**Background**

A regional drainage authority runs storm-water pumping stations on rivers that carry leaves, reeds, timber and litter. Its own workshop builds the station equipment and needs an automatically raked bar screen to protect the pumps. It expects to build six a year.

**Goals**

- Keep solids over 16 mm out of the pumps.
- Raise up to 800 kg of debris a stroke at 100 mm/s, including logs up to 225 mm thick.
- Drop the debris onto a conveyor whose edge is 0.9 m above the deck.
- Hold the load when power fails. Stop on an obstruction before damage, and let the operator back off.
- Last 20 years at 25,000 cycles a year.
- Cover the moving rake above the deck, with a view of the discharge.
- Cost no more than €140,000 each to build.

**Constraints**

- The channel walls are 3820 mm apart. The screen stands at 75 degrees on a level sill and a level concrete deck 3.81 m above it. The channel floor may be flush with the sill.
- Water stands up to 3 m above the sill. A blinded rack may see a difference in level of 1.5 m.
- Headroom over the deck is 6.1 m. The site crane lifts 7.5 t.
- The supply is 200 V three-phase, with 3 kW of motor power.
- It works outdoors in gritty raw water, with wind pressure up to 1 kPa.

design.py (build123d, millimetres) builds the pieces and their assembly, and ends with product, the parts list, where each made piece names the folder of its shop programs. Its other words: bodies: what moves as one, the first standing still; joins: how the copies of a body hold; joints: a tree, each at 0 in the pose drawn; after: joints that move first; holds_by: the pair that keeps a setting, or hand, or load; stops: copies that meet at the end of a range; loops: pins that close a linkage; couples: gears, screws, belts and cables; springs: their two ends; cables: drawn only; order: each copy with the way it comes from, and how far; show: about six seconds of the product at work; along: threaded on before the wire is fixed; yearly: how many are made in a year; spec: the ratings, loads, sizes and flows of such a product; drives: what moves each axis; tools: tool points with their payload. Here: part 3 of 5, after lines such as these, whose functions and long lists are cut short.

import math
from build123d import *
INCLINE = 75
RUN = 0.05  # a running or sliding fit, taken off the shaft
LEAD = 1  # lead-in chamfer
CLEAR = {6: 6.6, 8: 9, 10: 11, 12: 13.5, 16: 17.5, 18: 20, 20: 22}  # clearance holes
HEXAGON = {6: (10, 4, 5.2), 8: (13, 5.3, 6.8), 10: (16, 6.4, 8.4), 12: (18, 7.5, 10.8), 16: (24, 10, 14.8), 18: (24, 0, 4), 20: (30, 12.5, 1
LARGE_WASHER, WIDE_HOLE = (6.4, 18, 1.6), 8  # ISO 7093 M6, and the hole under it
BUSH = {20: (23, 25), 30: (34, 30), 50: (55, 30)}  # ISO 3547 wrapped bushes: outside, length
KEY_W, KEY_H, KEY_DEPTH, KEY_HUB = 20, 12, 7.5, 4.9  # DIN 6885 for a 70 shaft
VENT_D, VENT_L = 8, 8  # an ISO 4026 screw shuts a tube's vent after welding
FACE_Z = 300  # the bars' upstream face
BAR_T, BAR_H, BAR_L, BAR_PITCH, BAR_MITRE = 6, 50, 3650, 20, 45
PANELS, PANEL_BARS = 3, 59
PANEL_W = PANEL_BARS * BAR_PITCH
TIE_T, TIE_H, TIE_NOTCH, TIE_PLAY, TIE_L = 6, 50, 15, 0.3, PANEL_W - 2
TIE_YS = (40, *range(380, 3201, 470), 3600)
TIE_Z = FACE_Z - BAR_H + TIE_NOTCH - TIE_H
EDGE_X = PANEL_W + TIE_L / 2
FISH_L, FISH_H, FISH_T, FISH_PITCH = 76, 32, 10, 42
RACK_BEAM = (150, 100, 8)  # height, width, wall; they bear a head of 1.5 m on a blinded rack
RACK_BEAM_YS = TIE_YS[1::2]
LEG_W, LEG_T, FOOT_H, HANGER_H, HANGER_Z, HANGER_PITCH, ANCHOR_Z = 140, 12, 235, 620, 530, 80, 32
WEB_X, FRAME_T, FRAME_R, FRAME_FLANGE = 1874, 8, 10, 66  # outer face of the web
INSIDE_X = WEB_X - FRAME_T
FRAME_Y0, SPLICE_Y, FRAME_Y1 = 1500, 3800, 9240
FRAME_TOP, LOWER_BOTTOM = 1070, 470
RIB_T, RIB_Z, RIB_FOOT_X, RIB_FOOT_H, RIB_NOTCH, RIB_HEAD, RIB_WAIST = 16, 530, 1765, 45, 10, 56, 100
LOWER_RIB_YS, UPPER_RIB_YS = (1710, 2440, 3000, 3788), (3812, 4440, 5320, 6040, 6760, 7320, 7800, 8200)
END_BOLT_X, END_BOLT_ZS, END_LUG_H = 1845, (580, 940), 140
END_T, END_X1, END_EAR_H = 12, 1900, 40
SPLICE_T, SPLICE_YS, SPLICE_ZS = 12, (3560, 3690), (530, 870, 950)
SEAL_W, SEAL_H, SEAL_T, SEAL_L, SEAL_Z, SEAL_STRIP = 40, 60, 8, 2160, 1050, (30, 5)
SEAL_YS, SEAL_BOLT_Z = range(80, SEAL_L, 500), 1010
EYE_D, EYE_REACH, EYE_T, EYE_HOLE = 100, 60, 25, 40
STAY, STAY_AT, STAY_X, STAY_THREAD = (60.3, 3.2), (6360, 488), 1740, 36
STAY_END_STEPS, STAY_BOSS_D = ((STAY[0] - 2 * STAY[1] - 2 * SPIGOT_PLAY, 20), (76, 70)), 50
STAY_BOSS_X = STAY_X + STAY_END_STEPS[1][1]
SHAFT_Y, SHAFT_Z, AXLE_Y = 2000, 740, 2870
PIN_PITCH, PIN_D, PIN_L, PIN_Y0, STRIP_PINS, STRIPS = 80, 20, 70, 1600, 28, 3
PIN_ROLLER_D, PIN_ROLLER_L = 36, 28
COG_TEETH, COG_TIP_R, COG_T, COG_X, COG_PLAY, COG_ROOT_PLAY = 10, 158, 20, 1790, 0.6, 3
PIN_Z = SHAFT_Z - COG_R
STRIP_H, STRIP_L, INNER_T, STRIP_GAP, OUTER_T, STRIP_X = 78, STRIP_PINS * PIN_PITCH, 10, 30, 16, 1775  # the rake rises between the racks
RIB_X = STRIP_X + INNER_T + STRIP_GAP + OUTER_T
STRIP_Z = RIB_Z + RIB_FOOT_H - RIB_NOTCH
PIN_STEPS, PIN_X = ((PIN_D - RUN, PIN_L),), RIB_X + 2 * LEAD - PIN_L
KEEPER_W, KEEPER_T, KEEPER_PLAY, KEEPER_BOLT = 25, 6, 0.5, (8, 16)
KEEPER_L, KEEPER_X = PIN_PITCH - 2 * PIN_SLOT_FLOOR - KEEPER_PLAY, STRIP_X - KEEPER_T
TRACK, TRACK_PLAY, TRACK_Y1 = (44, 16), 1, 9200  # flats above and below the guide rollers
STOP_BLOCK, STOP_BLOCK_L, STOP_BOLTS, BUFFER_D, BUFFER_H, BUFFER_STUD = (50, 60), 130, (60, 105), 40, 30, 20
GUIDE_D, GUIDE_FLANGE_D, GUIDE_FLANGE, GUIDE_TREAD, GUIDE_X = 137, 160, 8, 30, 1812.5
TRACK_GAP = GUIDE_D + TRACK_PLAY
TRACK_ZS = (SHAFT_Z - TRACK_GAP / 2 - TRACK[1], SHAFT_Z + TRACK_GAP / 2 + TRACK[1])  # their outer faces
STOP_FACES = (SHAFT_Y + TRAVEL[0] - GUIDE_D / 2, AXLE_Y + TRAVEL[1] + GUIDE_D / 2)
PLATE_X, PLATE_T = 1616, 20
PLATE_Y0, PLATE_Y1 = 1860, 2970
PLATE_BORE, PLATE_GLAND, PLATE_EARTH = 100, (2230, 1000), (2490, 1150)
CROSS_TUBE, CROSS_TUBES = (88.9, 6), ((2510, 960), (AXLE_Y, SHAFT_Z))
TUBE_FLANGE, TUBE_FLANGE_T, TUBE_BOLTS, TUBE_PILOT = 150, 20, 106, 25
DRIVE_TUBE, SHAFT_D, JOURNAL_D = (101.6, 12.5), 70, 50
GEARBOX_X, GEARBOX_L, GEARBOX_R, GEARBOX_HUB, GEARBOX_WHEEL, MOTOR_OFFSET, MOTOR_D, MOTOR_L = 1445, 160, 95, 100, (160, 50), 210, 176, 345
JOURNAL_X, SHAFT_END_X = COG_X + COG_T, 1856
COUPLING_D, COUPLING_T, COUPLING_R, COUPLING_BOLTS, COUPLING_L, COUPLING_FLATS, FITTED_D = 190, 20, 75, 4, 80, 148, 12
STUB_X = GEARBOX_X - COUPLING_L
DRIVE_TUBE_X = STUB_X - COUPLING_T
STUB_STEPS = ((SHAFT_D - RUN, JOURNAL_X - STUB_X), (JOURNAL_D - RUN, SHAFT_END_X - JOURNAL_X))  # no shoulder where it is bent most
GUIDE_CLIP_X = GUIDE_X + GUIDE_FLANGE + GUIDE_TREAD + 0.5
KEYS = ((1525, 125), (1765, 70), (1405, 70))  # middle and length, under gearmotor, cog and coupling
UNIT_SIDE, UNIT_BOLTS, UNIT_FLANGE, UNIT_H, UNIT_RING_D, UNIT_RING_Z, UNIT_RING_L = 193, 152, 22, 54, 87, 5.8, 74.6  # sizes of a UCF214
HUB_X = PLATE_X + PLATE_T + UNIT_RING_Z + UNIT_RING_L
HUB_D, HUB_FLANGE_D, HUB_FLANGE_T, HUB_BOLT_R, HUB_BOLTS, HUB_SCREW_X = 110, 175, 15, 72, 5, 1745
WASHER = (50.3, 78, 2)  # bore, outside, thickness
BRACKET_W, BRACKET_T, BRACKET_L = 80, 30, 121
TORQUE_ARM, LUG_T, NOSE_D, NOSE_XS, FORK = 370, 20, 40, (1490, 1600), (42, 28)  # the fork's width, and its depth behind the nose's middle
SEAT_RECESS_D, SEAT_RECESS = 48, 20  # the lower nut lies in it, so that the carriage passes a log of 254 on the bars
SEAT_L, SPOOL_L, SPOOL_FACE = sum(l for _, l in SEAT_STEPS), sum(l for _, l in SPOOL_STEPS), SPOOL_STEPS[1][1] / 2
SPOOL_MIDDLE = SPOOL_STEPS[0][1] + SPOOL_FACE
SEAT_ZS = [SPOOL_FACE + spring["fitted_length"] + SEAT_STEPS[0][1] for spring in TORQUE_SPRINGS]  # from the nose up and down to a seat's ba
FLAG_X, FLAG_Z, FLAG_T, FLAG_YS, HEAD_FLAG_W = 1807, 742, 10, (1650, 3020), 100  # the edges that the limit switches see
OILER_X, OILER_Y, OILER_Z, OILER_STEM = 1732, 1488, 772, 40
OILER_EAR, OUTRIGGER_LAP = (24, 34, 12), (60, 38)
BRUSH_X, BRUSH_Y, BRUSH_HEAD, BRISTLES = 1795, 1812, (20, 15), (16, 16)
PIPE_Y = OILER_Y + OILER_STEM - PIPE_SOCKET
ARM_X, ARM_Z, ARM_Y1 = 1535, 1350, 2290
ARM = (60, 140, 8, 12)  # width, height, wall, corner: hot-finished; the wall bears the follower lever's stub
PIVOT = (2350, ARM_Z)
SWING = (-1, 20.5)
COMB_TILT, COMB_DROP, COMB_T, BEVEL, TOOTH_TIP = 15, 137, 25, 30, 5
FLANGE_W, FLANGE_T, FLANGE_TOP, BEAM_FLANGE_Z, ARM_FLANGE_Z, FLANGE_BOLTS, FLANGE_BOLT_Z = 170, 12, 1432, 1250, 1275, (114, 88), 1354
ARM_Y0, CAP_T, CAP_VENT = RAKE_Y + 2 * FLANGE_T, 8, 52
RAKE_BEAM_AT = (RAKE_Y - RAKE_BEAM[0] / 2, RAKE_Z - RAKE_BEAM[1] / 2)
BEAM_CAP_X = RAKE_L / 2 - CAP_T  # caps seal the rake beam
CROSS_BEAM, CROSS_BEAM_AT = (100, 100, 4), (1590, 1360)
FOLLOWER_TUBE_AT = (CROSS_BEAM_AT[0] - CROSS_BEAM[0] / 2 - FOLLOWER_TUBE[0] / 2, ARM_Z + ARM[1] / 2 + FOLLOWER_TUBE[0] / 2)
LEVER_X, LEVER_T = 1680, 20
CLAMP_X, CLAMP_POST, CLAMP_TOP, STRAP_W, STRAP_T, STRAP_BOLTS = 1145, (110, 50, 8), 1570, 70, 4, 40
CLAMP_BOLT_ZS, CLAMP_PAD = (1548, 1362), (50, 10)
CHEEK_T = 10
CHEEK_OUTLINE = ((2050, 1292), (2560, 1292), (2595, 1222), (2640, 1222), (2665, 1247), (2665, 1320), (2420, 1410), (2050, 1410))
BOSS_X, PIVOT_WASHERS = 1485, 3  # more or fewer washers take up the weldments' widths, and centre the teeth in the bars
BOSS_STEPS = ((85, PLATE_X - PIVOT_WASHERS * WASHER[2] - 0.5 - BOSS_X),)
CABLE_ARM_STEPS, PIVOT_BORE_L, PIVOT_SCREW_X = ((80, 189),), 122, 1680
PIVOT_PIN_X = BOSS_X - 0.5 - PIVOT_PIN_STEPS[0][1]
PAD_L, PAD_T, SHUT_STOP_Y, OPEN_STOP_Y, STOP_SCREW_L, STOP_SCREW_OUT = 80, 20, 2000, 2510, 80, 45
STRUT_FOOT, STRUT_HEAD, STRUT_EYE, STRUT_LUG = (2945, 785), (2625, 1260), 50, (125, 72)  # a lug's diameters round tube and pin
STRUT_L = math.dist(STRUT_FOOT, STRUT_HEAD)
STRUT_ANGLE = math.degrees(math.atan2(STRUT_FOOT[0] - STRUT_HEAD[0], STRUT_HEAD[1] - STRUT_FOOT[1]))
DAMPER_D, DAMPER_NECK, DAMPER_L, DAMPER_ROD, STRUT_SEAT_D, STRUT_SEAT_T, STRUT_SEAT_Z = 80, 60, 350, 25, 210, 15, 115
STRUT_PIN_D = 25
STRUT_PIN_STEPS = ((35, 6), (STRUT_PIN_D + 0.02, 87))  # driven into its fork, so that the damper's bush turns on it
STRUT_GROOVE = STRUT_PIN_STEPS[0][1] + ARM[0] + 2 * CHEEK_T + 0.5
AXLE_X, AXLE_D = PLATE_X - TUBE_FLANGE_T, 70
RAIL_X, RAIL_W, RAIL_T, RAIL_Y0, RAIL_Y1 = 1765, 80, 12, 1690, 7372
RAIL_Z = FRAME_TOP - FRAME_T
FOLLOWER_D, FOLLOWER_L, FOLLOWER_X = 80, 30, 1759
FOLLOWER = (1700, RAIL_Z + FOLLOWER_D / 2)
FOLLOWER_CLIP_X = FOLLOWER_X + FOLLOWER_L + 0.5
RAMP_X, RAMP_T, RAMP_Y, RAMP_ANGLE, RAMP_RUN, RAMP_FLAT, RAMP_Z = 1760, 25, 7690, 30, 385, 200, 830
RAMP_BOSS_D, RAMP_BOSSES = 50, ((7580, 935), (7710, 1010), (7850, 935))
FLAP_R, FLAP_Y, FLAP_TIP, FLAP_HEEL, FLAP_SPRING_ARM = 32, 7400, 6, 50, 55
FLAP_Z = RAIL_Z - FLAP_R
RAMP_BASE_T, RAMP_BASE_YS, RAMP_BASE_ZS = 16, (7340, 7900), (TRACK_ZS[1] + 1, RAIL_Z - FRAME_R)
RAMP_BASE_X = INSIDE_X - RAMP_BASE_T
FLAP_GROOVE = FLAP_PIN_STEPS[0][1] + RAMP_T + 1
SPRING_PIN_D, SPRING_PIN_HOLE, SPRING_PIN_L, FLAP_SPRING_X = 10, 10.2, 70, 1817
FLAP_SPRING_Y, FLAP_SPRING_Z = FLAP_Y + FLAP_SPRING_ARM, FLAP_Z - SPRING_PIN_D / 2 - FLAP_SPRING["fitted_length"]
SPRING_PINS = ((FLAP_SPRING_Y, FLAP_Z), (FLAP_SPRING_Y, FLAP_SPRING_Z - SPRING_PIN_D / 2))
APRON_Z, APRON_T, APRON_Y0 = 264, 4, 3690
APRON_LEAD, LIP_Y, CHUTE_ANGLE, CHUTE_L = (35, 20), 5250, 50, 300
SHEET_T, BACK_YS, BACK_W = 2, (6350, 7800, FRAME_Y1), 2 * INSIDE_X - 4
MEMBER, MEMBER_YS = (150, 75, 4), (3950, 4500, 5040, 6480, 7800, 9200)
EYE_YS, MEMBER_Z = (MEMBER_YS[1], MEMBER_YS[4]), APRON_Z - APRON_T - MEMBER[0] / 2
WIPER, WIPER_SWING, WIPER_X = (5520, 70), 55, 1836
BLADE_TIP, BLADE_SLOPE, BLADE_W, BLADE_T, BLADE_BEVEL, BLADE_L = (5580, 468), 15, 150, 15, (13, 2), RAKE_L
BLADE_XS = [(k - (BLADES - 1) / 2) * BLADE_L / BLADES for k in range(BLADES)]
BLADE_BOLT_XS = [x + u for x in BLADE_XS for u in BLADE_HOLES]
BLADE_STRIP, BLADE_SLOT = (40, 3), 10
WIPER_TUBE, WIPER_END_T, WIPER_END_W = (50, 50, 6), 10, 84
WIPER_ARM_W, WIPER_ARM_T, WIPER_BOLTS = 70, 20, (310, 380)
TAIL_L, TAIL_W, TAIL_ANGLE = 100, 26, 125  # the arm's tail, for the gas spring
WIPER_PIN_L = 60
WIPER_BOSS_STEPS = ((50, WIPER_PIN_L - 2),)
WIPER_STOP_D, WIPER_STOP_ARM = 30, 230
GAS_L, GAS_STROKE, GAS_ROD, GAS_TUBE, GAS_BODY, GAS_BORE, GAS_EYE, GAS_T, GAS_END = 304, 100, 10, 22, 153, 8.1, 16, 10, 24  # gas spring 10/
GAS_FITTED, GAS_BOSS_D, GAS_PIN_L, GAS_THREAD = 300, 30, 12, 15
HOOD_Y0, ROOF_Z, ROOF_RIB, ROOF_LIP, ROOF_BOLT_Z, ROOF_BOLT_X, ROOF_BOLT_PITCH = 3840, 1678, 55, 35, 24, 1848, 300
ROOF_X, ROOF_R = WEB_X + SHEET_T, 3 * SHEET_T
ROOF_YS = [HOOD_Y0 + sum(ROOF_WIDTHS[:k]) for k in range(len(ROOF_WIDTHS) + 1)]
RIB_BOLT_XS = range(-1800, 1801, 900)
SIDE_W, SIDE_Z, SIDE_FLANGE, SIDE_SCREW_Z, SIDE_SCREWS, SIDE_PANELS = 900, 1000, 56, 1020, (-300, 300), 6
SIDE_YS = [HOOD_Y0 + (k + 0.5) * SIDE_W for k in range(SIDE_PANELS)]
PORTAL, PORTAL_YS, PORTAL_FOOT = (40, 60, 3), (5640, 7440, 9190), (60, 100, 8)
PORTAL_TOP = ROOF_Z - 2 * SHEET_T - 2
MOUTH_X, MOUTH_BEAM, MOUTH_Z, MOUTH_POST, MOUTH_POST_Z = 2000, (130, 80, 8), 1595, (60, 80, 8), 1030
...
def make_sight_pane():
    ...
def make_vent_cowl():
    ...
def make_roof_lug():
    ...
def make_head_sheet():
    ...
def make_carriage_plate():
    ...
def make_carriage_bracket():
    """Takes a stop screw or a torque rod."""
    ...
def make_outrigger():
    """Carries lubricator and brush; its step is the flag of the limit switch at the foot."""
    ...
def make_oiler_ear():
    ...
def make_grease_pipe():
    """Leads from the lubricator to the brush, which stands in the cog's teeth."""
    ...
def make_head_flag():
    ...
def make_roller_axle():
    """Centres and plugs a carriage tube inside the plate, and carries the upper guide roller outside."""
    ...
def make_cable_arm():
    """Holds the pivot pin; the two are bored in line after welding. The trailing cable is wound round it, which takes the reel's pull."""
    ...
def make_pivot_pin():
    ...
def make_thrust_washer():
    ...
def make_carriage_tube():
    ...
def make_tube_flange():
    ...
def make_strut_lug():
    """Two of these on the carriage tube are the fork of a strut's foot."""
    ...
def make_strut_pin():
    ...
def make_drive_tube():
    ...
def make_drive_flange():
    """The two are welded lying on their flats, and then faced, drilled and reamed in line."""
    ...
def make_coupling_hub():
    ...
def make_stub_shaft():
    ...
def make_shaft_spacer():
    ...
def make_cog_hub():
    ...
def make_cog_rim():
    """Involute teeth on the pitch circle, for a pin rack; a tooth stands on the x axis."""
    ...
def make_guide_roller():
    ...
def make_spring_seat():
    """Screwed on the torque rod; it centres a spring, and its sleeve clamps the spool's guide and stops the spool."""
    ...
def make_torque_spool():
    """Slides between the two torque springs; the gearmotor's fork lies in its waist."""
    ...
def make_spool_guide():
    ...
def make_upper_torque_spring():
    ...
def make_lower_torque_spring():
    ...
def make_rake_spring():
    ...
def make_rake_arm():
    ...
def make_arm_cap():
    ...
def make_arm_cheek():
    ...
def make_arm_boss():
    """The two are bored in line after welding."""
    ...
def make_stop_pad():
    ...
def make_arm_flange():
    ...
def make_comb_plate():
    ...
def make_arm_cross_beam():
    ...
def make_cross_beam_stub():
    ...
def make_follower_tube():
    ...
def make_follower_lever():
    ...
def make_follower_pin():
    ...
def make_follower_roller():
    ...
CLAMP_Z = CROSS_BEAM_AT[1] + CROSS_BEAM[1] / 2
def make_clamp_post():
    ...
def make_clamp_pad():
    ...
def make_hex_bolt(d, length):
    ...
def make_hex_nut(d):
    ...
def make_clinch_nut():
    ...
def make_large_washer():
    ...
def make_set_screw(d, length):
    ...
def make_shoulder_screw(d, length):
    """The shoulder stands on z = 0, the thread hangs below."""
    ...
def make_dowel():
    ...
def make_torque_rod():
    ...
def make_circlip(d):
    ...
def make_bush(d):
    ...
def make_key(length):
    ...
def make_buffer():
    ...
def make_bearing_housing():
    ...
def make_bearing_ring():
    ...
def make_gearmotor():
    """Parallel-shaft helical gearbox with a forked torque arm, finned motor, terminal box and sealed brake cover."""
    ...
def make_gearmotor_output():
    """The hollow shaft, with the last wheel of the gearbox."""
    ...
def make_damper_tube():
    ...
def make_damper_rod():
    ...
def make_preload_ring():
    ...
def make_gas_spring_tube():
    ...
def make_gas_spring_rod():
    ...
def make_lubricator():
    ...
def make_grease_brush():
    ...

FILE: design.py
def make_reel_housing():
    """The slip rings' housing, with the drum's axle; its gland points along -x."""
    length = REEL_X - LANE_X - REEL_W / 2 - REEL_T - RUN
    with BuildPart() as housing:
        Cylinder(REEL_HOUSING / 2, length, align=STANDING)
        Cylinder(REEL_AXLE / 2, REEL_X - LANE_X + REEL_W / 2, align=STANDING)
        with Locations((-REEL_HOUSING / 2, 0, REEL_GLAND)):
            Cylinder(15, 2 * GLAND_L, rotation=ALONG_X)
        with GridLocations(REEL_BOLTS, REEL_BOLTS, 2, 2):
            Cylinder(10 / 2, REEL_THREAD, align=STANDING, mode=CUT)
    return housing.part


def make_reel_drum():
    with BuildPart() as drum:
        Cylinder(REEL_D / 2, REEL_W + 2 * REEL_T)
        extrude(ring_section(2 * REEL_D, REEL_D - REEL_CORE / 2), REEL_W / 2, both=True, mode=CUT)
        Cylinder(REEL_AXLE / 2 + RUN, 2 * REEL_W, mode=CUT)
    return drum.part


def make_proximity_switch():
    with BuildPart() as switch:
        Cylinder(SWITCH_D / 2, SWITCH_L, align=STANDING)
    return switch.part


def make_terminal_box():
    l, w, h = BOX
    with BuildPart() as box:
        with BuildSketch():
            RectangleRounded(l, w, 4)
        extrude(amount=h)
        with GridLocations(l + BOX_LUG, w - BOX_LUG, 2, 2):
            Box(BOX_LUG + 2, BOX_LUG - 8, 3, align=STANDING)
            Cylinder(CLEAR[6] / 2, 10, mode=CUT)
        with Locations((0, 0, h / 2)):
            Cylinder(15, w + 2 * GLAND_L, rotation=ALONG_Y)  # M25 glands for the trailing cable and the site's cable
            with GridLocations(0, 2 * BOX_GLANDS, 1, 2):
                Cylinder(10, l + 2 * GLAND_L, rotation=ALONG_X)  # M16 glands
        with Locations((0, 0, BOX_WALL)):
            Box(l - 2 * BOX_WALL - 2, w - 2 * BOX_WALL - 2, h, align=STANDING, mode=CUT)
        with Locations((0, 0, h / 2)):
            Cylinder(TRAILING_D / 2 + 0.5, 2 * w, rotation=ALONG_Y, mode=CUT)
            with GridLocations(0, 2 * BOX_GLANDS, 1, 2):
                Cylinder(SIGNAL_D / 2 + 0.5, 2 * l, rotation=ALONG_X, mode=CUT)
    return box.part


def make_terminal_box_lid():
    l, w, h = BOX
    with BuildPart() as lid:
        with BuildSketch(Plane.XY.offset(h)):
            RectangleRounded(l, w, 4)
        extrude(amount=3)
        with Locations((0, 0, h + 3)), GridLocations(l - 30, w - 30, 2, 2):
            Cylinder(6, 3, align=STANDING)  # captive screws
    return lid.part


def make_terminal_row():
    with BuildPart() as row:
        with Locations((0, 0, BOX_WALL)):
            Box(180, 35, 8, align=STANDING)  # DIN rail
            with Locations((0, 0, 8)), GridLocations(8, 0, 19, 1):
                Box(7.6, 44, 56, align=STANDING)
    return row.part


def make_stop_station():
    side, h = ESTOP
    with BuildPart() as station:
        with BuildSketch():
            RectangleRounded(side, side, 5)
        extrude(amount=h)
        fillet(station.edges().group_by(Axis.Z)[-1], 2)
        Box(16, 2 * ESTOP_LUG + 16, 3, align=STANDING)
        with GridLocations(0, 2 * ESTOP_LUG, 1, 2):
            Cylinder(CLEAR[6] / 2, 10, mode=CUT)
        with Locations((side / 2, 0, h / 2)):
            Cylinder(10, 2 * GLAND_L, rotation=ALONG_X)
        with Locations((0, 0, h)):
            Cylinder(14.5, 11, align=STANDING)
    return station.part


def make_stop_button():
    with BuildPart() as button:
        with Locations((0, 0, ESTOP[1] + 20)):
            Cylinder(20, 19, align=STANDING)
            Cylinder(9, 9, align=HANGING)
        fillet(button.edges().group_by(Axis.Z)[-1], 9)
    return button.part


def make_socket_box():
    """Its three glands point along x; a threaded socket takes the trailing cable's plug."""
    l, w, h = SOCKET
    with BuildPart() as box:
        with BuildSketch():
            RectangleRounded(l, w, 6)
        extrude(amount=h)
        Box(16, 2 * SOCKET_LUG + 16, 3, align=STANDING)
        with GridLocations(0, 2 * SOCKET_LUG, 1, 2):
            Cylinder(CLEAR[6] / 2, 10, mode=CUT)
        with Locations((l / 2, 0, h / 2)), GridLocations(0, SOCKET_GLANDS, 1, 3):
            Cylinder(13, 2 * GLAND_L, rotation=ALONG_X)
        with Locations((0, 0, h)):
            Cylinder(32 / 2, 12, align=STANDING)
    return box.part


def make_cable_plug():
    d, length = PLUG
    with BuildPart() as plug:
        Cylinder(d / 2, 0.7 * length, align=STANDING)
        with Locations((0, 0, 0.7 * length)):
            Cone(d / 2 - 3, 11, 0.3 * length, align=STANDING)
        Cylinder(32 / 2, 12, align=STANDING, mode=CUT)
    return plug.part


def make_cable_gland(d=GLAND_D, cable=TRAILING_D):
    with BuildPart() as gland:
        with BuildSketch():
            RegularPolygon(d / 2 + 2.5, 6, major_radius=False)
        extrude(amount=7)
        Cylinder(d / 2 + 1.5, GLAND_L, align=STANDING)
        fillet(gland.edges().group_by(Axis.Z)[-1], 4)
        Cylinder(d / 2, 9, align=HANGING)
        Cylinder(cable / 2 + 0.5, 3 * GLAND_L, mode=CUT)
    return gland.part


def make_gland_nut():
    with BuildPart() as nut:
        with BuildSketch():
            RegularPolygon(16, 6, major_radius=False)
            Circle(GLAND_D / 2, mode=CUT)
        extrude(amount=6)
    return nut.part


def make_cable_clip(d):
    """A lined P-clip: the cable runs along y, the screw stands at +x."""
    r = d / 2 + CLIP_BAND
    with BuildPart() as clip:
        with Locations((0, 0, r)):
            Cylinder(r, 15, rotation=ALONG_Y)
        Box(clip_reach(d) + 7, 15, 2, align=(Align.MIN, Align.CENTER, Align.MIN))
        with Locations((0, 0, r)):
            Cylinder(d / 2, 20, rotation=ALONG_Y, mode=CUT)
        with Locations((clip_reach(d), 0)):
            Cylinder(CLEAR[6] / 2, 4, mode=CUT)
    return clip.part


# Placing. A side s is 1 on the right and -1 on the left; x is then counted outward from the middle.


def place(origin, x, z):
    return Location(Plane(origin, x_dir=x, z_dir=z))


def upright(s, x, t, y, z, angle=0):
    """A plate that lies along the frame and takes up x to x + t."""
    return place((x if s > 0 else -x - t, y, z), (0, *turned_about((0, 0), (1, 0), angle)), RIGHT)


def across(s, x, y, t, z):
    """A plate that lies across the frame and takes up y to y + t."""
    return place((s * x, y + t if s > 0 else y, z), (s, 0, 0), (0, -s, 0))


def level(s, x, y, z):
    return place((s * x, y, z), (s, 0, 0), UP)


def lying(s, x, y, z):
    """A plate that lies flat about the height z, and is turned over for the left side."""
    return place((s * x, y, z), (s, 0, 0), (0, 0, s))


def lengthwise(s, x, y, length, z):
    """An angle with one leg outward and one down."""
    return place((s * x, y if s > 0 else y + length, z), (s, 0, 0), (0, s, 0))


def outward(s, x, y, z):
    return place((s * x, y, z), AHEAD, (s, 0, 0))


def inward(s, x, y, z):
    return place((s * x, y, z), AHEAD, (-s, 0, 0))


def facing(way, x, y, z):
    return place((x, y, z), RIGHT, way)


def turned(centre, angle):
    return Pos(0, *centre) * Rot(angle, 0, 0) * Pos(0, -centre[0], -centre[1])


def square(centre, pitch):
    return [(centre[0] + i * pitch / 2, centre[1] + k * pitch / 2) for i in SIDES for k in SIDES]


def ring(centre, r, count, first=0):
    return [turned_about(centre, (centre[0] + r, centre[1]), first + k * 360 / count) for k in range(count)]


def on_strut(along):
    return turned_about(STRUT_FOOT, (STRUT_FOOT[0], STRUT_FOOT[1] + along), STRUT_ANGLE)


SHAFT, AXLE, TORQUE_Y = (SHAFT_Y, SHAFT_Z), (AXLE_Y, SHAFT_Z), SHAFT_Y + TORQUE_ARM
BARS, PINS = PANELS * PANEL_BARS, STRIPS * STRIP_PINS
PANEL_XS = [(k - (PANELS - 1) / 2) * PANEL_W for k in range(PANELS)]
CLEAT_X = 1.5 * PANEL_W - FISH_PITCH
FISHES = [(s * x, y) for x, ys in ((CLEAT_X, RACK_BEAM_YS), (PANEL_W / 2, RACK_BEAM_YS), (PANEL_W / 2, TIE_YS[::2])) for y in ys for s in SIDES]
FISH_Z = TIE_Z + FISH_H / 2
RIB_YS = LOWER_RIB_YS + UPPER_RIB_YS
RAIL_RIB_YS = [y for y in RIB_YS if y < RAIL_Y1]
PIN_YS = [PIN_Y0 + k * PIN_PITCH for k in range(PINS)]
KEEPER_YS = [y + PIN_PITCH / 2 for y in PIN_YS[::2]]
STRIP_YS = [PIN_Y0 - PIN_PITCH / 2 + (k + 0.5) * STRIP_L for k in range(STRIPS)]
STOPS = [facing((0, way, 0), s * (INSIDE_X - STOP_BLOCK[0] / 2), face - way * BUFFER_H, SHAFT_Z) for face, way in zip(STOP_FACES, (1, -1)) for s in SIDES]
FLAP = (FLAP_Y, FLAP_Z)
GAS_PIN, GAS_ANGLE, GAS_X = on_wiper_arm(TAIL_L, 0, -TAIL_ANGLE), WIPER_ANGLE + TAIL_ANGLE - 90 - WIPER_SWING / 2, WIPER_X - GAS_PIN_L / 2
GAS_ANCHOR = turned_about(GAS_PIN, (GAS_PIN[0] + GAS_FITTED, GAS_PIN[1]), GAS_ANGLE)
WIPER_STOP_ASIDE = (WIPER_ARM_W + WIPER_STOP_D) / 2
ON_BLADE = turned(BLADE_TIP, BLADE_SLOPE) * Pos(0, BLADE_TIP[0] + BLADE_W - WIPER_TUBE[0] / 2, BLADE_TIP[1] + BLADE_T)

ON_COMB = Pos(0, *COMB_TIP) * Rot(-COMB_TILT, 0, 0)
ON_STRUT = Pos(0, *STRUT_FOOT) * Rot(STRUT_ANGLE, 0, 0)
ON_DECK = Pos(0, DECK_FOOT_Y, DECK_FOOT_Z) * Rot(-INCLINE, 0, 0)  # y runs downstream, z is plumb
LUG_ANGLE = math.degrees(math.atan2(STRUT_FOOT[1] - SHAFT_Z, STRUT_FOOT[0] - AXLE_Y))
ROOF_TOP = ROOF_Z + SHEET_T
ROOF_BOLTS = [(s * ROOF_BOLT_X, y) for s in SIDES for y in range(HOOD_Y0 + ROOF_BOLT_PITCH // 2, FRAME_Y1, ROOF_BOLT_PITCH)]
RIB_BOLTS = [(x, y) for y in ROOF_YS[1:] for x in RIB_BOLT_XS]
COVER_BOLTS = [(x + u, y + v, t) for t, covers in ((COVER_T, [*WINDOWS, SIGHT, HAND_HOLE]), (SHEET_T, [COWL])) for x, y, w, l in covers for u, v in cover_holes(w, l)]
PAD_ZS = (CHEEK_OUTLINE[0][1], ARM_Z - ARM[1] / 2 - PAD_T)
STOP_SCREWS = [turned(PIVOT, angle) * level(s, ARM_X, y, z - HEXAGON[20][1]) for angle, y, z in zip(SWING, (OPEN_STOP_Y, SHUT_STOP_Y), PAD_ZS) for s in SIDES]
TORQUE_ROD_Z = SHAFT_Z + SEAT_ZS[0] + BRACKET_T + HEXAGON[20][2]
OUTSIDE_X = PLATE_X + PLATE_T
RIM_BOLTS = ring(SHAFT, HUB_BOLT_R, HUB_BOLTS)
GUIDE_BUSH_X = GUIDE_X + (GUIDE_FLANGE + GUIDE_TREAD - BUSH[JOURNAL_D][1]) / 2
BOSS_BUSH_XS = (BOSS_X + 2 * LEAD, BOSS_X + BOSS_STEPS[0][1] - 2 * LEAD - BUSH[JOURNAL_D][1])
WIPER_BOSS_X = WIPER_X + WIPER_ARM_T + 1
WIPER_BUSH_XS = (WIPER_BOSS_X + LEAD, WIPER_BOSS_X + WIPER_BOSS_STEPS[0][1] - LEAD - BUSH[20][1])
CHEEK_XS = (ARM_X - ARM[0] / 2 - CHEEK_T, ARM_X + ARM[0] / 2)
STRUT_PIN_X = CHEEK_XS[0] - STRUT_PIN_STEPS[0][1]
FLANGE_HOLES = [(s * ARM_X + i * FLANGE_BOLTS[0] / 2, FLANGE_BOLT_Z + k * FLANGE_BOLTS[1] / 2) for s in SIDES for i in SIDES for k in SIDES]
POST_Y = CROSS_BEAM_AT[0] - CROSS_BEAM[0] / 2
BOLT_LENGTHS = {6: (8, 10, 12, 25), 8: (10, 12, 16, 20), 10: (16, 25, 35), 12: (16, 20, 25, 35), 16: (40, 45), 20: (STOP_SCREW_L, 90)}
ARM_TOP = ARM_Z + CABLE_ARM_STEPS[0][0] / 2
CLIP_T, LUG_SHEET = 2, 3
TRACK_AT = [(s * (INSIDE_X - TRACK[0] / 2), SHAFT_Z + k * (TRACK_GAP + TRACK[1]) / 2) for k in SIDES for s in SIDES]
EARTHS = [place((s * x, *at), way, (s, 0, 0)) for x, at, way in ((WEB_X, FRAME_EARTH, BACK), (OUTSIDE_X, PLATE_EARTH, UP)) for s in SIDES]
VENTS = [
    *[outward(s, STUB_X - LEAD, *SHAFT) for s in SIDES],
    *[facing(AHEAD, s * ARM_X, ARM_Y1 + CAP_T, ARM_Z + CAP_VENT) for s in SIDES],
    *[outward(s, LEVER_X + LEVER_T, *at) for at in (FOLLOWER_TUBE_AT, CROSS_BEAM_AT) for s in SIDES],
    *[outward(s, BEAM_CAP_X + CAP_T, *RAKE_BEAM_AT) for s in SIDES],
]

if __name__ == "__main__":
    rack_bar, rack_tie, fish_plate, frame_rib, rail_rib = make_rack_bar(), make_rack_tie(), make_fish_plate(), make_frame_rib(), make_rail_rib()
    inner_strip, outer_strip, rack_roller, rack_pin, pin_keeper = make_inner_rack_strip(), make_outer_rack_strip(), make_rack_roller(), make_rack_pin(), make_pin_keeper()
    side_panel, comb, signal_clip, clinch_nut, rack_bush = make_side_panel(), make_comb_plate(), make_cable_clip(SIGNAL_D), make_clinch_nut(), make_bush(PIN_D)
    nut = {d: make_hex_nut(d) for d in (8, 10, 16, 18, 20)}
    bolt = {size: make_hex_bolt(*size) for size in [(d, l) for d, lengths in BOLT_LENGTHS.items() for l in lengths]}
    assembly = Compound(children=[
        *[place((-WEB_X, y, TIE_Z - RACK_BEAM[0] / 2), UP, RIGHT) * make_rack_beam() for y in RACK_BEAM_YS],  # Rack beam
        *[upright(s, WEB_X, LEG_T, RACK_BEAM_YS[0], 0) * make_sill_plate() for s in SIDES],  # Sill plate
        *[upright(s, WEB_X, LEG_T, RACK_BEAM_YS[1], 0) * make_foot_plate() for s in SIDES],  # Foot plate
        *[upright(s, WEB_X, LEG_T, y, 0) * make_hanger_plate() for y in RACK_BEAM_YS[2:] for s in SIDES],  # Hanger plate
        *[Pos((k - (BARS - 1) / 2) * BAR_PITCH, 0, FACE_Z) * rack_bar for k in range(BARS)],  # Rack bar
        *[across(1, x, y - TIE_T / 2, TIE_T, TIE_Z) * rack_tie for x in PANEL_XS for y in TIE_YS],  # Rack tie
        *[lengthwise(s, EDGE_X, 0, BAR_L, FACE_Z) * make_edge_angle() for s in SIDES],  # Edge angle
        *[across(1, x, y + TIE_T / 2, FISH_T, FISH_Z) * fish_plate for x, y in FISHES],  # Fish plate
        *[facing(BACK, x + k * FISH_PITCH / 2, y - TIE_T / 2, FISH_Z) * bolt[10, 16] for x, y in FISHES for k in SIDES],  # Tie bolt
        Pos(WEB_X, SPLICE_Y, 0) * make_lower_frame_right(),  # Lower frame right-1
        Pos(-WEB_X, SPLICE_Y, 0) * make_lower_frame_left(),  # Lower frame left-1
        Pos(WEB_X, SPLICE_Y, 0) * make_upper_frame_right(),  # Upper frame right-1
        Pos(-WEB_X, SPLICE_Y, 0) * make_upper_frame_left(),  # Upper frame left-1
        *[outward(s, WEB_X + LEG_T, y, z) * bolt[16, 40] for y, z in HANGER_BOLTS for s in SIDES],  # Hanger bolt
        *[inward(s, INSIDE_X, y, z) * nut[16] for y, z in HANGER_BOLTS for s in SIDES],  # Hanger nut
        *[across(s, INSIDE_X, y - RIB_T / 2, RIB_T, RIB_Z) * frame_rib for y in RIB_YS for s in SIDES],  # Frame rib
        *[across(s, INSIDE_X, y - RIB_T / 2, RIB_T, TRACK_ZS[1]) * rail_rib for y in RAIL_RIB_YS for s in SIDES],  # Rail rib
        *[across(s, END_BOLT_X, y, RIB_T, z) * make_end_lug() for y in (FRAME_Y0, FRAME_Y1 - RIB_T) for z in END_BOLT_ZS for s in SIDES],  # End lug
        *[facing(AHEAD, x, FRAME_Y0, z) * make_lower_guide_track() for x, z in TRACK_AT],  # Lower guide track
        *[facing(AHEAD, x, SPLICE_Y, z) * make_upper_guide_track() for x, z in TRACK_AT],  # Upper guide track
        *[upright(s, STRIP_X, INNER_T, y, STRIP_Z) * inner_strip for y in STRIP_YS for s in SIDES],  # Inner rack strip
        *[upright(s, RIB_X - OUTER_T, OUTER_T, y, STRIP_Z) * outer_strip for y in STRIP_YS for s in SIDES],  # Outer rack strip
        *[outward(s, COG_X + (COG_T - PIN_ROLLER_L) / 2, y, PIN_Z) * rack_roller for y in PIN_YS for s in SIDES],  # Rack roller
        *[outward(s, COG_X + (COG_T - BUSH[PIN_D][1]) / 2, y, PIN_Z) * rack_bush for y in PIN_YS for s in SIDES],  # Rack bush
        *[place((s * PIN_X, y, PIN_Z), (AHEAD, BACK)[k % 2], (s, 0, 0)) * rack_pin for k, y in enumerate(PIN_YS) for s in SIDES],  # Rack pin
        *[outward(s, KEEPER_X, y, PIN_Z) * pin_keeper for y in KEEPER_YS for s in SIDES],  # Pin keeper
        *[inward(s, KEEPER_X, y, PIN_Z) * bolt[KEEPER_BOLT] for y in KEEPER_YS for s in SIDES],  # Keeper bolt, thread lock
        *[facing(AHEAD, s * (RAIL_X + RAIL_W / 2), RAIL_Y0, RAIL_Z - RAIL_T / 2) * make_lower_rail() for s in SIDES],  # Lower rail
        *[facing(AHEAD, s * (RAIL_X + RAIL_W / 2), SPLICE_Y, RAIL_Z - RAIL_T / 2) * make_upper_rail() for s in SIDES],  # Upper rail
        *[upright(s, RAMP_X, RAMP_T, RAMP_Y, RAIL_Z) * make_ramp() for s in SIDES],  # Ramp
        *[upright(s, RAMP_BASE_X, RAMP_BASE_T, RAMP_BASE_YS[0], RAMP_BASE_ZS[0]) * make_ramp_base() for s in SIDES],  # Ramp base
        *[inward(s, RAMP_BASE_X, *at) * make_ramp_boss() for at in RAMP_BOSSES for s in SIDES],  # Ramp boss
        *[inward(s, RAMP_BASE_X, *FLAP) * make_flap_pin() for s in SIDES],  # Flap pin
        *[upright(s, RAMP_X, RAMP_T, *FLAP) * make_flap() for s in SIDES],  # Flap
        *[outward(s, RAMP_X, *FLAP) * make_bush(20) for s in SIDES],  # Flap bush
        *[inward(s, RAMP_BASE_X - FLAP_GROOVE, *FLAP) * make_circlip(20) for s in SIDES],  # Flap circlip
        *[outward(s, RAMP_X, *at) * make_spring_pin() for at in SPRING_PINS for s in SIDES],  # Spring pin
        *[Pos(s * FLAP_SPRING_X, FLAP_SPRING_Y, FLAP_SPRING_Z) * make_flap_spring() for s in SIDES],  # Flap spring
        *[at * make_stop_block() for at in STOPS],  # Stop block
        *[at * make_buffer() for at in STOPS],  # Buffer
        *[outward(s, WEB_X, y, SHAFT_Z) * bolt[16, 45] for ys in STOP_BOLT_YS for y in ys for s in SIDES],  # Stop block bolt
        *[across(s, WEB_X, FRAME_Y0 - END_T, END_T, 0) * make_end_plate() for s in SIDES],  # End plate
        *[facing(BACK, s * END_BOLT_X, FRAME_Y0 - END_T, z) * bolt[12, 25] for z in END_BOLT_ZS for s in SIDES],  # End plate bolt
        *[Pos(s * SWITCH_X, y, SWITCH_TAB_Z) * make_switch_tab() for y in SWITCH_YS for s in SIDES],  # Switch tab
        *[lengthwise(s, WEB_X, FRAME_Y0, SEAL_L, SEAL_Z) * make_side_seal() for s in SIDES],  # Side seal
        *[upright(s, WEB_X + SEAL_T, SEAL_STRIP[1], FRAME_Y0, SEAL_BOLT_Z) * make_seal_strip() for s in SIDES],  # Seal strip
        *[outward(s, WEB_X + SEAL_T + SEAL_STRIP[1], FRAME_Y0 + y, SEAL_BOLT_Z) * bolt[8, 20] for y in SEAL_YS for s in SIDES],  # Seal bolt
        *[across(s, WEB_X, y - EYE_T / 2, EYE_T, MEMBER_Z) * make_lifting_eye() for y in EYE_YS for s in SIDES],  # Lifting eye
        outward(1, -STAY_X, *STAY_AT) * make_stay_tube(),  # Stay tube-1
        *[outward(s, STAY_X - STAY_END_STEPS[0][1], *STAY_AT) * make_stay_end() for s in SIDES],  # Stay end
        *[outward(s, STAY_BOSS_X, *STAY_AT) * make_stay_boss() for s in SIDES],  # Stay boss
        *[outward(s, WEB_X, *STAY_AT) * bolt[20, 90] for s in SIDES],  # Stay bolt
        *[upright(s, REEL_X, REEL_BRACKET[1], *REEL_AT) * make_reel_bracket() for s in SIDES],  # Reel bracket
        *[place((-INSIDE_X, y, MEMBER_Z), UP, RIGHT) * make_cross_member() for y in MEMBER_YS],  # Cross member
        Pos(0, LIP_Y, APRON_Z) * make_apron(),  # Apron-1
        Pos(0, BACK_YS[0], APRON_Z - APRON_T) * make_discharge_cover(),  # Discharge cover-1
        Pos(0, BACK_YS[2], APRON_Z - APRON_T) * make_back_sheet(),  # Back sheet-1
        *[outward(s, WIPER_BOSS_X, *WIPER) * make_wiper_boss() for s in SIDES],  # Wiper boss
        *[outward(s, x, *WIPER) * make_bush(20) for x in WIPER_BUSH_XS for s in SIDES],  # Wiper bush
        *[outward(s, WIPER_X + WIPER_ARM_T, *WIPER) * make_shoulder_screw(20, WIPER_PIN_L) for s in SIDES],  # Wiper pin
        *[upright(s, WIPER_X, WIPER_ARM_T, *WIPER, WIPER_ANGLE) * make_wiper_arm() for s in SIDES],  # Wiper arm
        *[upright(s, WIPER_X - WIPER_END_T, WIPER_END_T, *WIPER, WIPER_ANGLE) * make_wiper_end() for s in SIDES],  # Wiper end
        *[inward(s, WIPER_X - WIPER_END_T, *on_wiper_arm(u)) * bolt[12, 25] for u in WIPER_BOLTS for s in SIDES],  # Wiper bolt
        upright(1, 0, 0, *WIPER_TUBE_AT, BLADE_SLOPE) * make_wiper_tube(),  # Wiper tube-1
        *[upright(1, x, 0, *BLADE_TIP, BLADE_SLOPE) * make_wiper_blade() for x in BLADE_XS],  # Wiper blade
        ON_BLADE * make_blade_strip(),  # Blade strip-1
        *[ON_BLADE * Pos(x, 0, BLADE_STRIP[1]) * bolt[6, 25] for x in BLADE_BOLT_XS],  # Blade bolt
        *[inward(s, INSIDE_X, *on_wiper_arm(WIPER_STOP_ARM, k * WIPER_STOP_ASIDE, swing)) * make_wiper_stop() for k, swing in ((1, 0), (-1, WIPER_SWING)) for s in SIDES],  # Wiper stop
        *[inward(s, WIPER_X, *GAS_ANCHOR) * make_gas_spring_anchor() for s in SIDES],  # Gas spring anchor
        *[inward(s, WIPER_X, *at) * make_shoulder_screw(8, GAS_PIN_L) for at in (GAS_PIN, GAS_ANCHOR) for s in SIDES],  # Gas spring pin
        *[upright(s, GAS_X, 0, *GAS_ANCHOR, GAS_ANGLE + 180) * make_gas_spring_tube() for s in SIDES],  # Gas spring tube
        *[upright(s, GAS_X, 0, *GAS_ANCHOR, GAS_ANGLE + 180) * Pos(GAS_FITTED - GAS_L, 0, 0) * make_gas_spring_rod() for s in SIDES],  # Gas spring rod
        *[upright(s, WEB_X, SPLICE_T, SPLICE_Y, 0) * make_splice_plate() for s in SIDES],  # Splice plate
        *[outward(s, WEB_X + SPLICE_T, y, z) * bolt[16, 40] for y, z in SPLICE_BOLTS for s in SIDES],  # Splice bolt
        *[inward(s, INSIDE_X, y, z) * nut[16] for y, z in SPLICE_BOLTS for s in SIDES],  # Splice nut
        *[inward(s, WEB_X + SPLICE_T + 2 * LEAD, *at) * make_dowel() for at in SPLICE_DOWELS for s in SIDES],  # Splice dowel
        *[Pos(s * MOUTH_POST_X, SPLICE_Y, MOUTH_POST_Z) * make_mouth_post() for s in SIDES],  # Mouth post
        Pos(0, SPLICE_Y, MOUTH_Z + MOUTH_BEAM[0] / 2) * make_mouth_beam(),  # Mouth beam-1
        *[facing(BACK, s * MOUTH_PAD_X, MOUTH_Y, MOUTH_PAD_Z) * make_mouth_pad() for s in SIDES],  # Mouth pad
        *[facing(AHEAD, s * DECK_FOOT_X, DECK_FOOT_Y, DECK_FOOT_Z) * make_deck_foot() for s in SIDES],  # Deck foot
        *[ON_DECK * lying(s, WEB_X + SPLICE_T, 0, -SOLE_T / 2) * make_deck_sole() for s in SIDES],  # Deck sole
        *[ON_DECK * across(s, WEB_X + SPLICE_T, u, 0, 0) * make_sole_gusset() for u in SOLE_GUSSETS for s in SIDES],  # Sole gusset
        *[Pos(GRAB_XS[0], SPLICE_Y + k * GRAB_PITCH / 2, DECK_FOOT_Z + DECK_FOOT[1] / 2) * make_grab_rail() for k in SIDES],  # Grab rail
        across(1, 0, MOUTH_Y - MOUTH_T, MOUTH_T, MOUTH_STRIP_Z + MOUTH_STRIP_H / 2) * make_mouth_strip(),  # Mouth strip-1
        *[across(s, MOUTH_X, MOUTH_Y - MOUTH_T, MOUTH_T, MOUTH_STRIP_Z) * make_mouth_side_strip() for s in SIDES],  # Mouth side strip
        *[facing(BACK, x, MOUTH_Y - MOUTH_T, z) * bolt[8, 12] for x, z in [(x, MOUTH_STRIP_Z + MOUTH_STRIP_H / 2) for x in MOUTH_BOLT_XS] + [(s * MOUTH_POST_X, z) for s in SIDES for z in MOUTH_SIDE_ZS]],  # Mouth bolt
        *[level(s, WEB_X, y, FRAME_TOP) * make_portal_foot() for y in PORTAL_YS for s in SIDES],  # Portal foot
        *[Pos(s * (WEB_X - PORTAL[0] / 2), y, FRAME_TOP + PORTAL_FOOT[2]) * make_portal_post() for y in PORTAL_YS for s in SIDES],  # Portal post
        *[place((PORTAL[0] - WEB_X, y, PORTAL_TOP - PORTAL[0] / 2), UP, RIGHT) * make_portal_beam() for y in PORTAL_YS],  # Portal beam
        *[level(s, ROOF_X, y, 0) * side_panel for y in SIDE_YS if y != ENTRY_Y for s in SIDES],  # Side panel
        *[level(s, ROOF_X, ENTRY_Y, 0) * make_cable_entry_panel() for s in SIDES],  # Cable entry panel
        *[outward(s, ROOF_X, y + u, SIDE_SCREW_Z) * bolt[8, 10] for y in SIDE_YS for u in SIDE_SCREWS for s in SIDES],  # Side panel bolt
        Pos(0, ROOF_YS[0], ROOF_Z) * make_mouth_roof_panel(),  # Mouth roof panel-1
        *[Pos(0, ROOF_YS[k], ROOF_Z) * make_narrow_roof_panel() for k in (2, 5)],  # Narrow roof panel
        Pos(0, ROOF_YS[1], ROOF_Z) * make_sight_roof_panel(),  # Sight roof panel-1
        Pos(0, ROOF_YS[3], ROOF_Z) * make_window_roof_panel(),  # Window roof panel-1
        Pos(0, ROOF_YS[4], ROOF_Z) * make_wide_roof_panel(),  # Wide roof panel-1
        Pos(0, ROOF_YS[6], ROOF_Z) * make_vent_roof_panel(),  # Vent roof panel-1
        *[Pos(x, y, ROOF_TOP) * make_large_washer() for x, y in ROOF_BOLTS],  # Roof washer
        *[Pos(x, y, ROOF_TOP + LARGE_WASHER[2]) * bolt[6, 12] for x, y in ROOF_BOLTS],  # Roof bolt
        *[facing(DOWN, x, y, ROOF_Z - SHEET_T) * clinch_nut for x, y in ROOF_BOLTS],  # Roof nut
        *[facing(AHEAD, x, y + SHEET_T, ROOF_Z + ROOF_BOLT_Z) * bolt[8, 16] for x, y in [(x, HOOD_Y0) for x in RIB_BOLT_XS] + RIB_BOLTS],  # Rib bolt
        *[facing(BACK, x, y - SHEET_T, ROOF_Z + ROOF_BOLT_Z) * nut[8] for x, y in RIB_BOLTS],  # Rib nut
        *[Pos(s * WIDE_HATCH_X, WINDOW_Y, ROOF_TOP) * make_wide_hatch() for s in SIDES],  # Wide hatch
        *[Pos(s * WIDE_HATCH_X + k * (WIDE_HATCH_W - COVER_LAP) / 2, WINDOW_Y, ROOF_TOP + COVER_T) * make_hatch_rib() for k in SIDES for s in SIDES],  # Hatch rib
        *[Pos(x, WINDOW_Y, ROOF_TOP) * make_hatch() for x in (-HATCH_XS[1], -HATCH_XS[0], HATCH_XS[1])],  # Hatch
        Pos(HATCH_XS[0], WINDOW_Y, ROOF_TOP) * make_window_pane(),  # Window pane-1
        Pos(0, SIGHT_Y, ROOF_TOP) * make_sight_pane(),  # Sight pane-1
        Pos(0, HAND_HOLE_Y, ROOF_TOP) * make_hand_hole_cover(),  # Hand hole cover-1
        Pos(COWL_X, COWL_Y, ROOF_TOP) * make_vent_cowl(),  # Vent cowl-1
        *[Pos(x, y, ROOF_TOP + t) * make_large_washer() for x, y, t in COVER_BOLTS],  # Cover washer
        *[Pos(x, y, ROOF_TOP + t + LARGE_WASHER[2]) * bolt[6, 12] for x, y, t in COVER_BOLTS],  # Cover bolt
        *[facing(DOWN, x, y, ROOF_Z) * clinch_nut for x, y, _ in COVER_BOLTS],  # Cover nut
        *[upright(1, x, 0, ROOF_LUG_Y, ROOF_TOP) * make_roof_lug() for x in ROOF_LUG_XS],  # Roof lug
        across(1, 0, FRAME_Y1, SHEET_T, 0) * make_head_sheet(),  # Head sheet-1
        *[facing(AHEAD, s * END_BOLT_X, FRAME_Y1 + SHEET_T, z) * bolt[12, 16] for z in END_BOLT_ZS for s in SIDES],  # Head sheet bolt
        *[upright(s, PLATE_X, PLATE_T, *SHAFT) * make_carriage_plate() for s in SIDES],  # Carriage plate
        *[at * make_carriage_bracket() for at in [at * Pos(0, 0, -STOP_SCREW_OUT - BRACKET_T) for at in STOP_SCREWS] + [level(s, ARM_X, TORQUE_Y, SHAFT_Z + SEAT_ZS[0]) for s in SIDES]],  # Carriage bracket
        *[at * bolt[20, STOP_SCREW_L] for at in STOP_SCREWS],  # Stop screw
        *[at * Pos(0, 0, -STOP_SCREW_OUT) * nut[20] for at in STOP_SCREWS],  # Stop screw nut

        *[lying(s, PLATE_X, PLATE_Y0, FLAG_Z + FLAG_T / 2) * make_outrigger() for s in SIDES],  # Outrigger
        *[across(s, x, y, OILER_EAR[2], FLAG_Z + FLAG_T) * make_oiler_ear() for x, y in ((OILER_X, OILER_Y), (BRUSH_X, BRUSH_Y - OILER_EAR[2])) for s in SIDES],  # Oiler ear
        *[facing(BACK, s * OILER_X, OILER_Y, OILER_Z) * make_lubricator() for s in SIDES],  # Lubricator
        *[place((s * OILER_X, PIPE_Y, OILER_Z), (s, 0, 0), AHEAD) * make_grease_pipe() for s in SIDES],  # Grease pipe
        *[facing(AHEAD, s * BRUSH_X, BRUSH_Y, OILER_Z) * make_grease_brush() for s in SIDES],  # Grease brush
        *[lying(s, FLAG_X, FLAG_YS[1], FLAG_Z + FLAG_T / 2) * make_head_flag() for s in SIDES],  # Head flag
        *[outward(s, AXLE_X, *AXLE) * make_roller_axle() for s in SIDES],  # Roller axle
        *[place((s * PLATE_X, *PIVOT), UP, (s, 0, 0)) * make_cable_arm() for s in SIDES],  # Cable arm
        *[place((s * PIVOT_PIN_X, *PIVOT), UP, (s, 0, 0)) * make_pivot_pin() for s in SIDES],  # Pivot pin
        *[Pos(s * PIVOT_SCREW_X, PIVOT[0], ARM_TOP) * bolt[12, 20] for s in SIDES],  # Pivot lock bolt
        *[outward(1, TUBE_FLANGE_T - PLATE_X, *at) * make_carriage_tube() for at in CROSS_TUBES],  # Carriage tube
        *[inward(s, PLATE_X, *at) * make_tube_flange() for at in CROSS_TUBES for s in SIDES],  # Tube flange
        *[outward(s, OUTSIDE_X, *at) * bolt[16, 40] for tube in CROSS_TUBES for at in square(tube, TUBE_BOLTS) for s in SIDES],  # Tube bolt
        *[upright(s, x, CHEEK_T, *AXLE, LUG_ANGLE) * make_strut_lug() for x in CHEEK_XS for s in SIDES],  # Strut lug
        *[outward(s, OUTSIDE_X, *SHAFT) * make_bearing_housing() for s in SIDES],  # Bearing housing
        *[outward(s, OUTSIDE_X, *SHAFT) * make_bearing_ring() for s in SIDES],  # Bearing ring
        *[outward(s, OUTSIDE_X + UNIT_FLANGE, *at) * bolt[16, 40] for at in square(SHAFT, UNIT_BOLTS) for s in SIDES],  # Bearing bolt
        outward(1, -DRIVE_TUBE_X, *SHAFT) * make_drive_tube(),  # Drive tube-1
        *[outward(s, DRIVE_TUBE_X, *SHAFT) * make_drive_flange() for s in SIDES],  # Drive flange
        *[outward(s, STUB_X, *SHAFT) * make_coupling_hub() for s in SIDES],  # Coupling hub
        *[inward(s, DRIVE_TUBE_X, *at) * bolt[16, 40] for at in ring(SHAFT, COUPLING_R, COUPLING_BOLTS, 45) for s in SIDES],  # Coupling bolt
        *[inward(s, STUB_X + COUPLING_T, *at) * make_shoulder_screw(FITTED_D, 2 * COUPLING_T) for at in ring(SHAFT, COUPLING_R, 2, 90) for s in SIDES],  # Fitted bolt
        *[outward(s, STUB_X + COUPLING_T, *at) * nut[10] for at in ring(SHAFT, COUPLING_R, 2, 90) for s in SIDES],  # Fitted bolt nut
        *[at * make_set_screw(VENT_D, VENT_L) for at in VENTS],  # Vent plug
        *[outward(s, STUB_X, *SHAFT) * make_stub_shaft() for s in SIDES],  # Stub shaft
        *[facing(AHEAD, s * KEYS[0][0], SHAFT_Y + SHAFT_D / 2 - KEY_DEPTH, SHAFT_Z) * make_key(KEYS[0][1]) for s in SIDES],  # Gearmotor key
        *[facing(AHEAD, s * x, SHAFT_Y + SHAFT_D / 2 - KEY_DEPTH, SHAFT_Z) * make_key(length) for x, length in KEYS[1:] for s in SIDES],  # Hub key
        *[outward(s, GEARBOX_X, *SHAFT) * make_gearmotor() for s in SIDES],  # Gearmotor
        *[outward(s, GEARBOX_X, *SHAFT) * make_gearmotor_output() for s in SIDES],  # Gearmotor output
        *[outward(s, GEARBOX_X + GEARBOX_L, *SHAFT) * make_shaft_spacer() for s in SIDES],  # Shaft spacer
        *[outward(s, HUB_X, *SHAFT) * make_cog_hub() for s in SIDES],  # Cog hub
        *[outward(s, COG_X, *SHAFT) * make_cog_rim() for s in SIDES],  # Cog rim
        *[inward(s, COG_X - HUB_FLANGE_T, *at) * bolt[12, 35] for at in RIM_BOLTS for s in SIDES],  # Rim bolt
        *[facing(BACK, s * HUB_SCREW_X, SHAFT_Y - STUB_STEPS[0][0] / 2 - 16, SHAFT_Z) * make_set_screw(8, 16) for s in SIDES],  # Hub set screw
        *[outward(s, x, *at) * make_thrust_washer() for x, at in ((JOURNAL_X, SHAFT), (JOURNAL_X, AXLE), *((PLATE_X - (k + 1) * WASHER[2], PIVOT) for k in range(PIVOT_WASHERS))) for s in SIDES],  # Thrust washer
        *[outward(s, GUIDE_X, *at) * make_guide_roller() for at in (SHAFT, AXLE) for s in SIDES],  # Guide roller
        *[outward(s, GUIDE_BUSH_X, *at) * make_bush(JOURNAL_D) for at in (SHAFT, AXLE) for s in SIDES],  # Guide bush
        *[outward(s, GUIDE_CLIP_X, *at) * make_circlip(JOURNAL_D) for at in (SHAFT, AXLE) for s in SIDES],  # Guide circlip
        *[Pos(s * ARM_X, TORQUE_Y, TORQUE_ROD_Z) * make_torque_rod() for s in SIDES],  # Torque rod
        *[facing((0, 0, -k), s * ARM_X, TORQUE_Y, SHAFT_Z + k * z) * make_spring_seat() for k, z in zip(SIDES, SEAT_ZS) for s in SIDES],  # Spring seat
        *[Pos(s * ARM_X, TORQUE_Y, SHAFT_Z - SEAT_ZS[1] + SEAT_L) * make_spool_guide() for s in SIDES],  # Spool guide
        *[Pos(s * ARM_X, TORQUE_Y, SHAFT_Z - SPOOL_MIDDLE) * make_torque_spool() for s in SIDES],  # Torque spool
        *[facing(UP, s * ARM_X, TORQUE_Y, SHAFT_Z + SPOOL_FACE) * make_upper_torque_spring() for s in SIDES],  # Upper torque spring
        *[facing(DOWN, s * ARM_X, TORQUE_Y, SHAFT_Z - SPOOL_FACE) * make_lower_torque_spring() for s in SIDES],  # Lower torque spring
        *[facing((0, 0, k), s * ARM_X, TORQUE_Y, SHAFT_Z + k * z) * nut[20] for k, z in ((1, SEAT_ZS[0] + BRACKET_T), (-1, SEAT_ZS[1] - SEAT_RECESS)) for s in SIDES],  # Torque nut
        *[ON_STRUT * Pos(s * ARM_X, 0, 0) * make_damper_tube() for s in SIDES],  # Damper tube
        *[ON_STRUT * Pos(s * ARM_X, 0, STRUT_L) * make_damper_rod() for s in SIDES],  # Damper rod
        *[ON_STRUT * Pos(s * ARM_X, 0, STRUT_SEAT_Z) * make_preload_ring() for s in SIDES],  # Preload ring
        *[ON_STRUT * Pos(s * ARM_X, 0, STRUT_SEAT_Z) * make_rake_spring() for s in SIDES],  # Rake spring
        *[outward(s, STRUT_PIN_X, *at) * make_strut_pin() for at in (STRUT_FOOT, STRUT_HEAD) for s in SIDES],  # Strut pin
        *[outward(s, STRUT_PIN_X + STRUT_GROOVE, *at) * make_circlip(STRUT_PIN_D) for at in (STRUT_FOOT, STRUT_HEAD) for s in SIDES],  # Strut circlip
        *[facing(AHEAD, s * ARM_X, ARM_Y0, ARM_Z) * make_rake_arm() for s in SIDES],  # Rake arm
        *[across(s, ARM_X, ARM_Y1, CAP_T, ARM_Z) * make_arm_cap() for s in SIDES],  # Arm cap
        *[upright(s, x, CHEEK_T, *PIVOT) * make_arm_cheek() for x in CHEEK_XS for s in SIDES],  # Arm cheek
        *[outward(s, BOSS_X, *PIVOT) * make_arm_boss() for s in SIDES],  # Arm boss
        *[outward(s, x, *PIVOT) * make_bush(JOURNAL_D) for x in BOSS_BUSH_XS for s in SIDES],  # Arm bush
        *[Pos(s * ARM_X, y, z) * make_stop_pad() for y, z in zip((OPEN_STOP_Y, SHUT_STOP_Y), PAD_ZS) for s in SIDES],  # Stop pad
        *[across(s, ARM_X, ARM_Y0 - FLANGE_T, FLANGE_T, FLANGE_BOLT_Z) * make_arm_flange() for s in SIDES],  # Arm flange
        Pos(0, *CROSS_BEAM_AT) * make_arm_cross_beam(),  # Arm cross beam-1
        *[outward(s, CHEEK_XS[1], *CROSS_BEAM_AT) * make_cross_beam_stub() for s in SIDES],  # Cross beam stub
        outward(1, -LEVER_X, *FOLLOWER_TUBE_AT) * make_follower_tube(),  # Follower tube-1
        *[upright(s, LEVER_X, LEVER_T, *FOLLOWER) * make_follower_lever() for s in SIDES],  # Follower lever
        *[outward(s, LEVER_X, *FOLLOWER) * make_follower_pin() for s in SIDES],  # Follower pin
        *[outward(s, FOLLOWER_X, *FOLLOWER) * make_follower_roller() for s in SIDES],  # Follower roller
        *[outward(s, FOLLOWER_X, *FOLLOWER) * make_bush(30) for s in SIDES],  # Follower bush
        *[outward(s, FOLLOWER_CLIP_X, *FOLLOWER) * make_circlip(30) for s in SIDES],  # Follower circlip
        *[Pos(s * CLAMP_X, POST_Y, CLAMP_Z) * make_clamp_post() for s in SIDES],  # Clamp post
        *[facing(BACK, s * CLAMP_X, POST_Y, CLAMP_BOLT_ZS[1]) * make_clamp_pad() for s in SIDES],  # Clamp pad
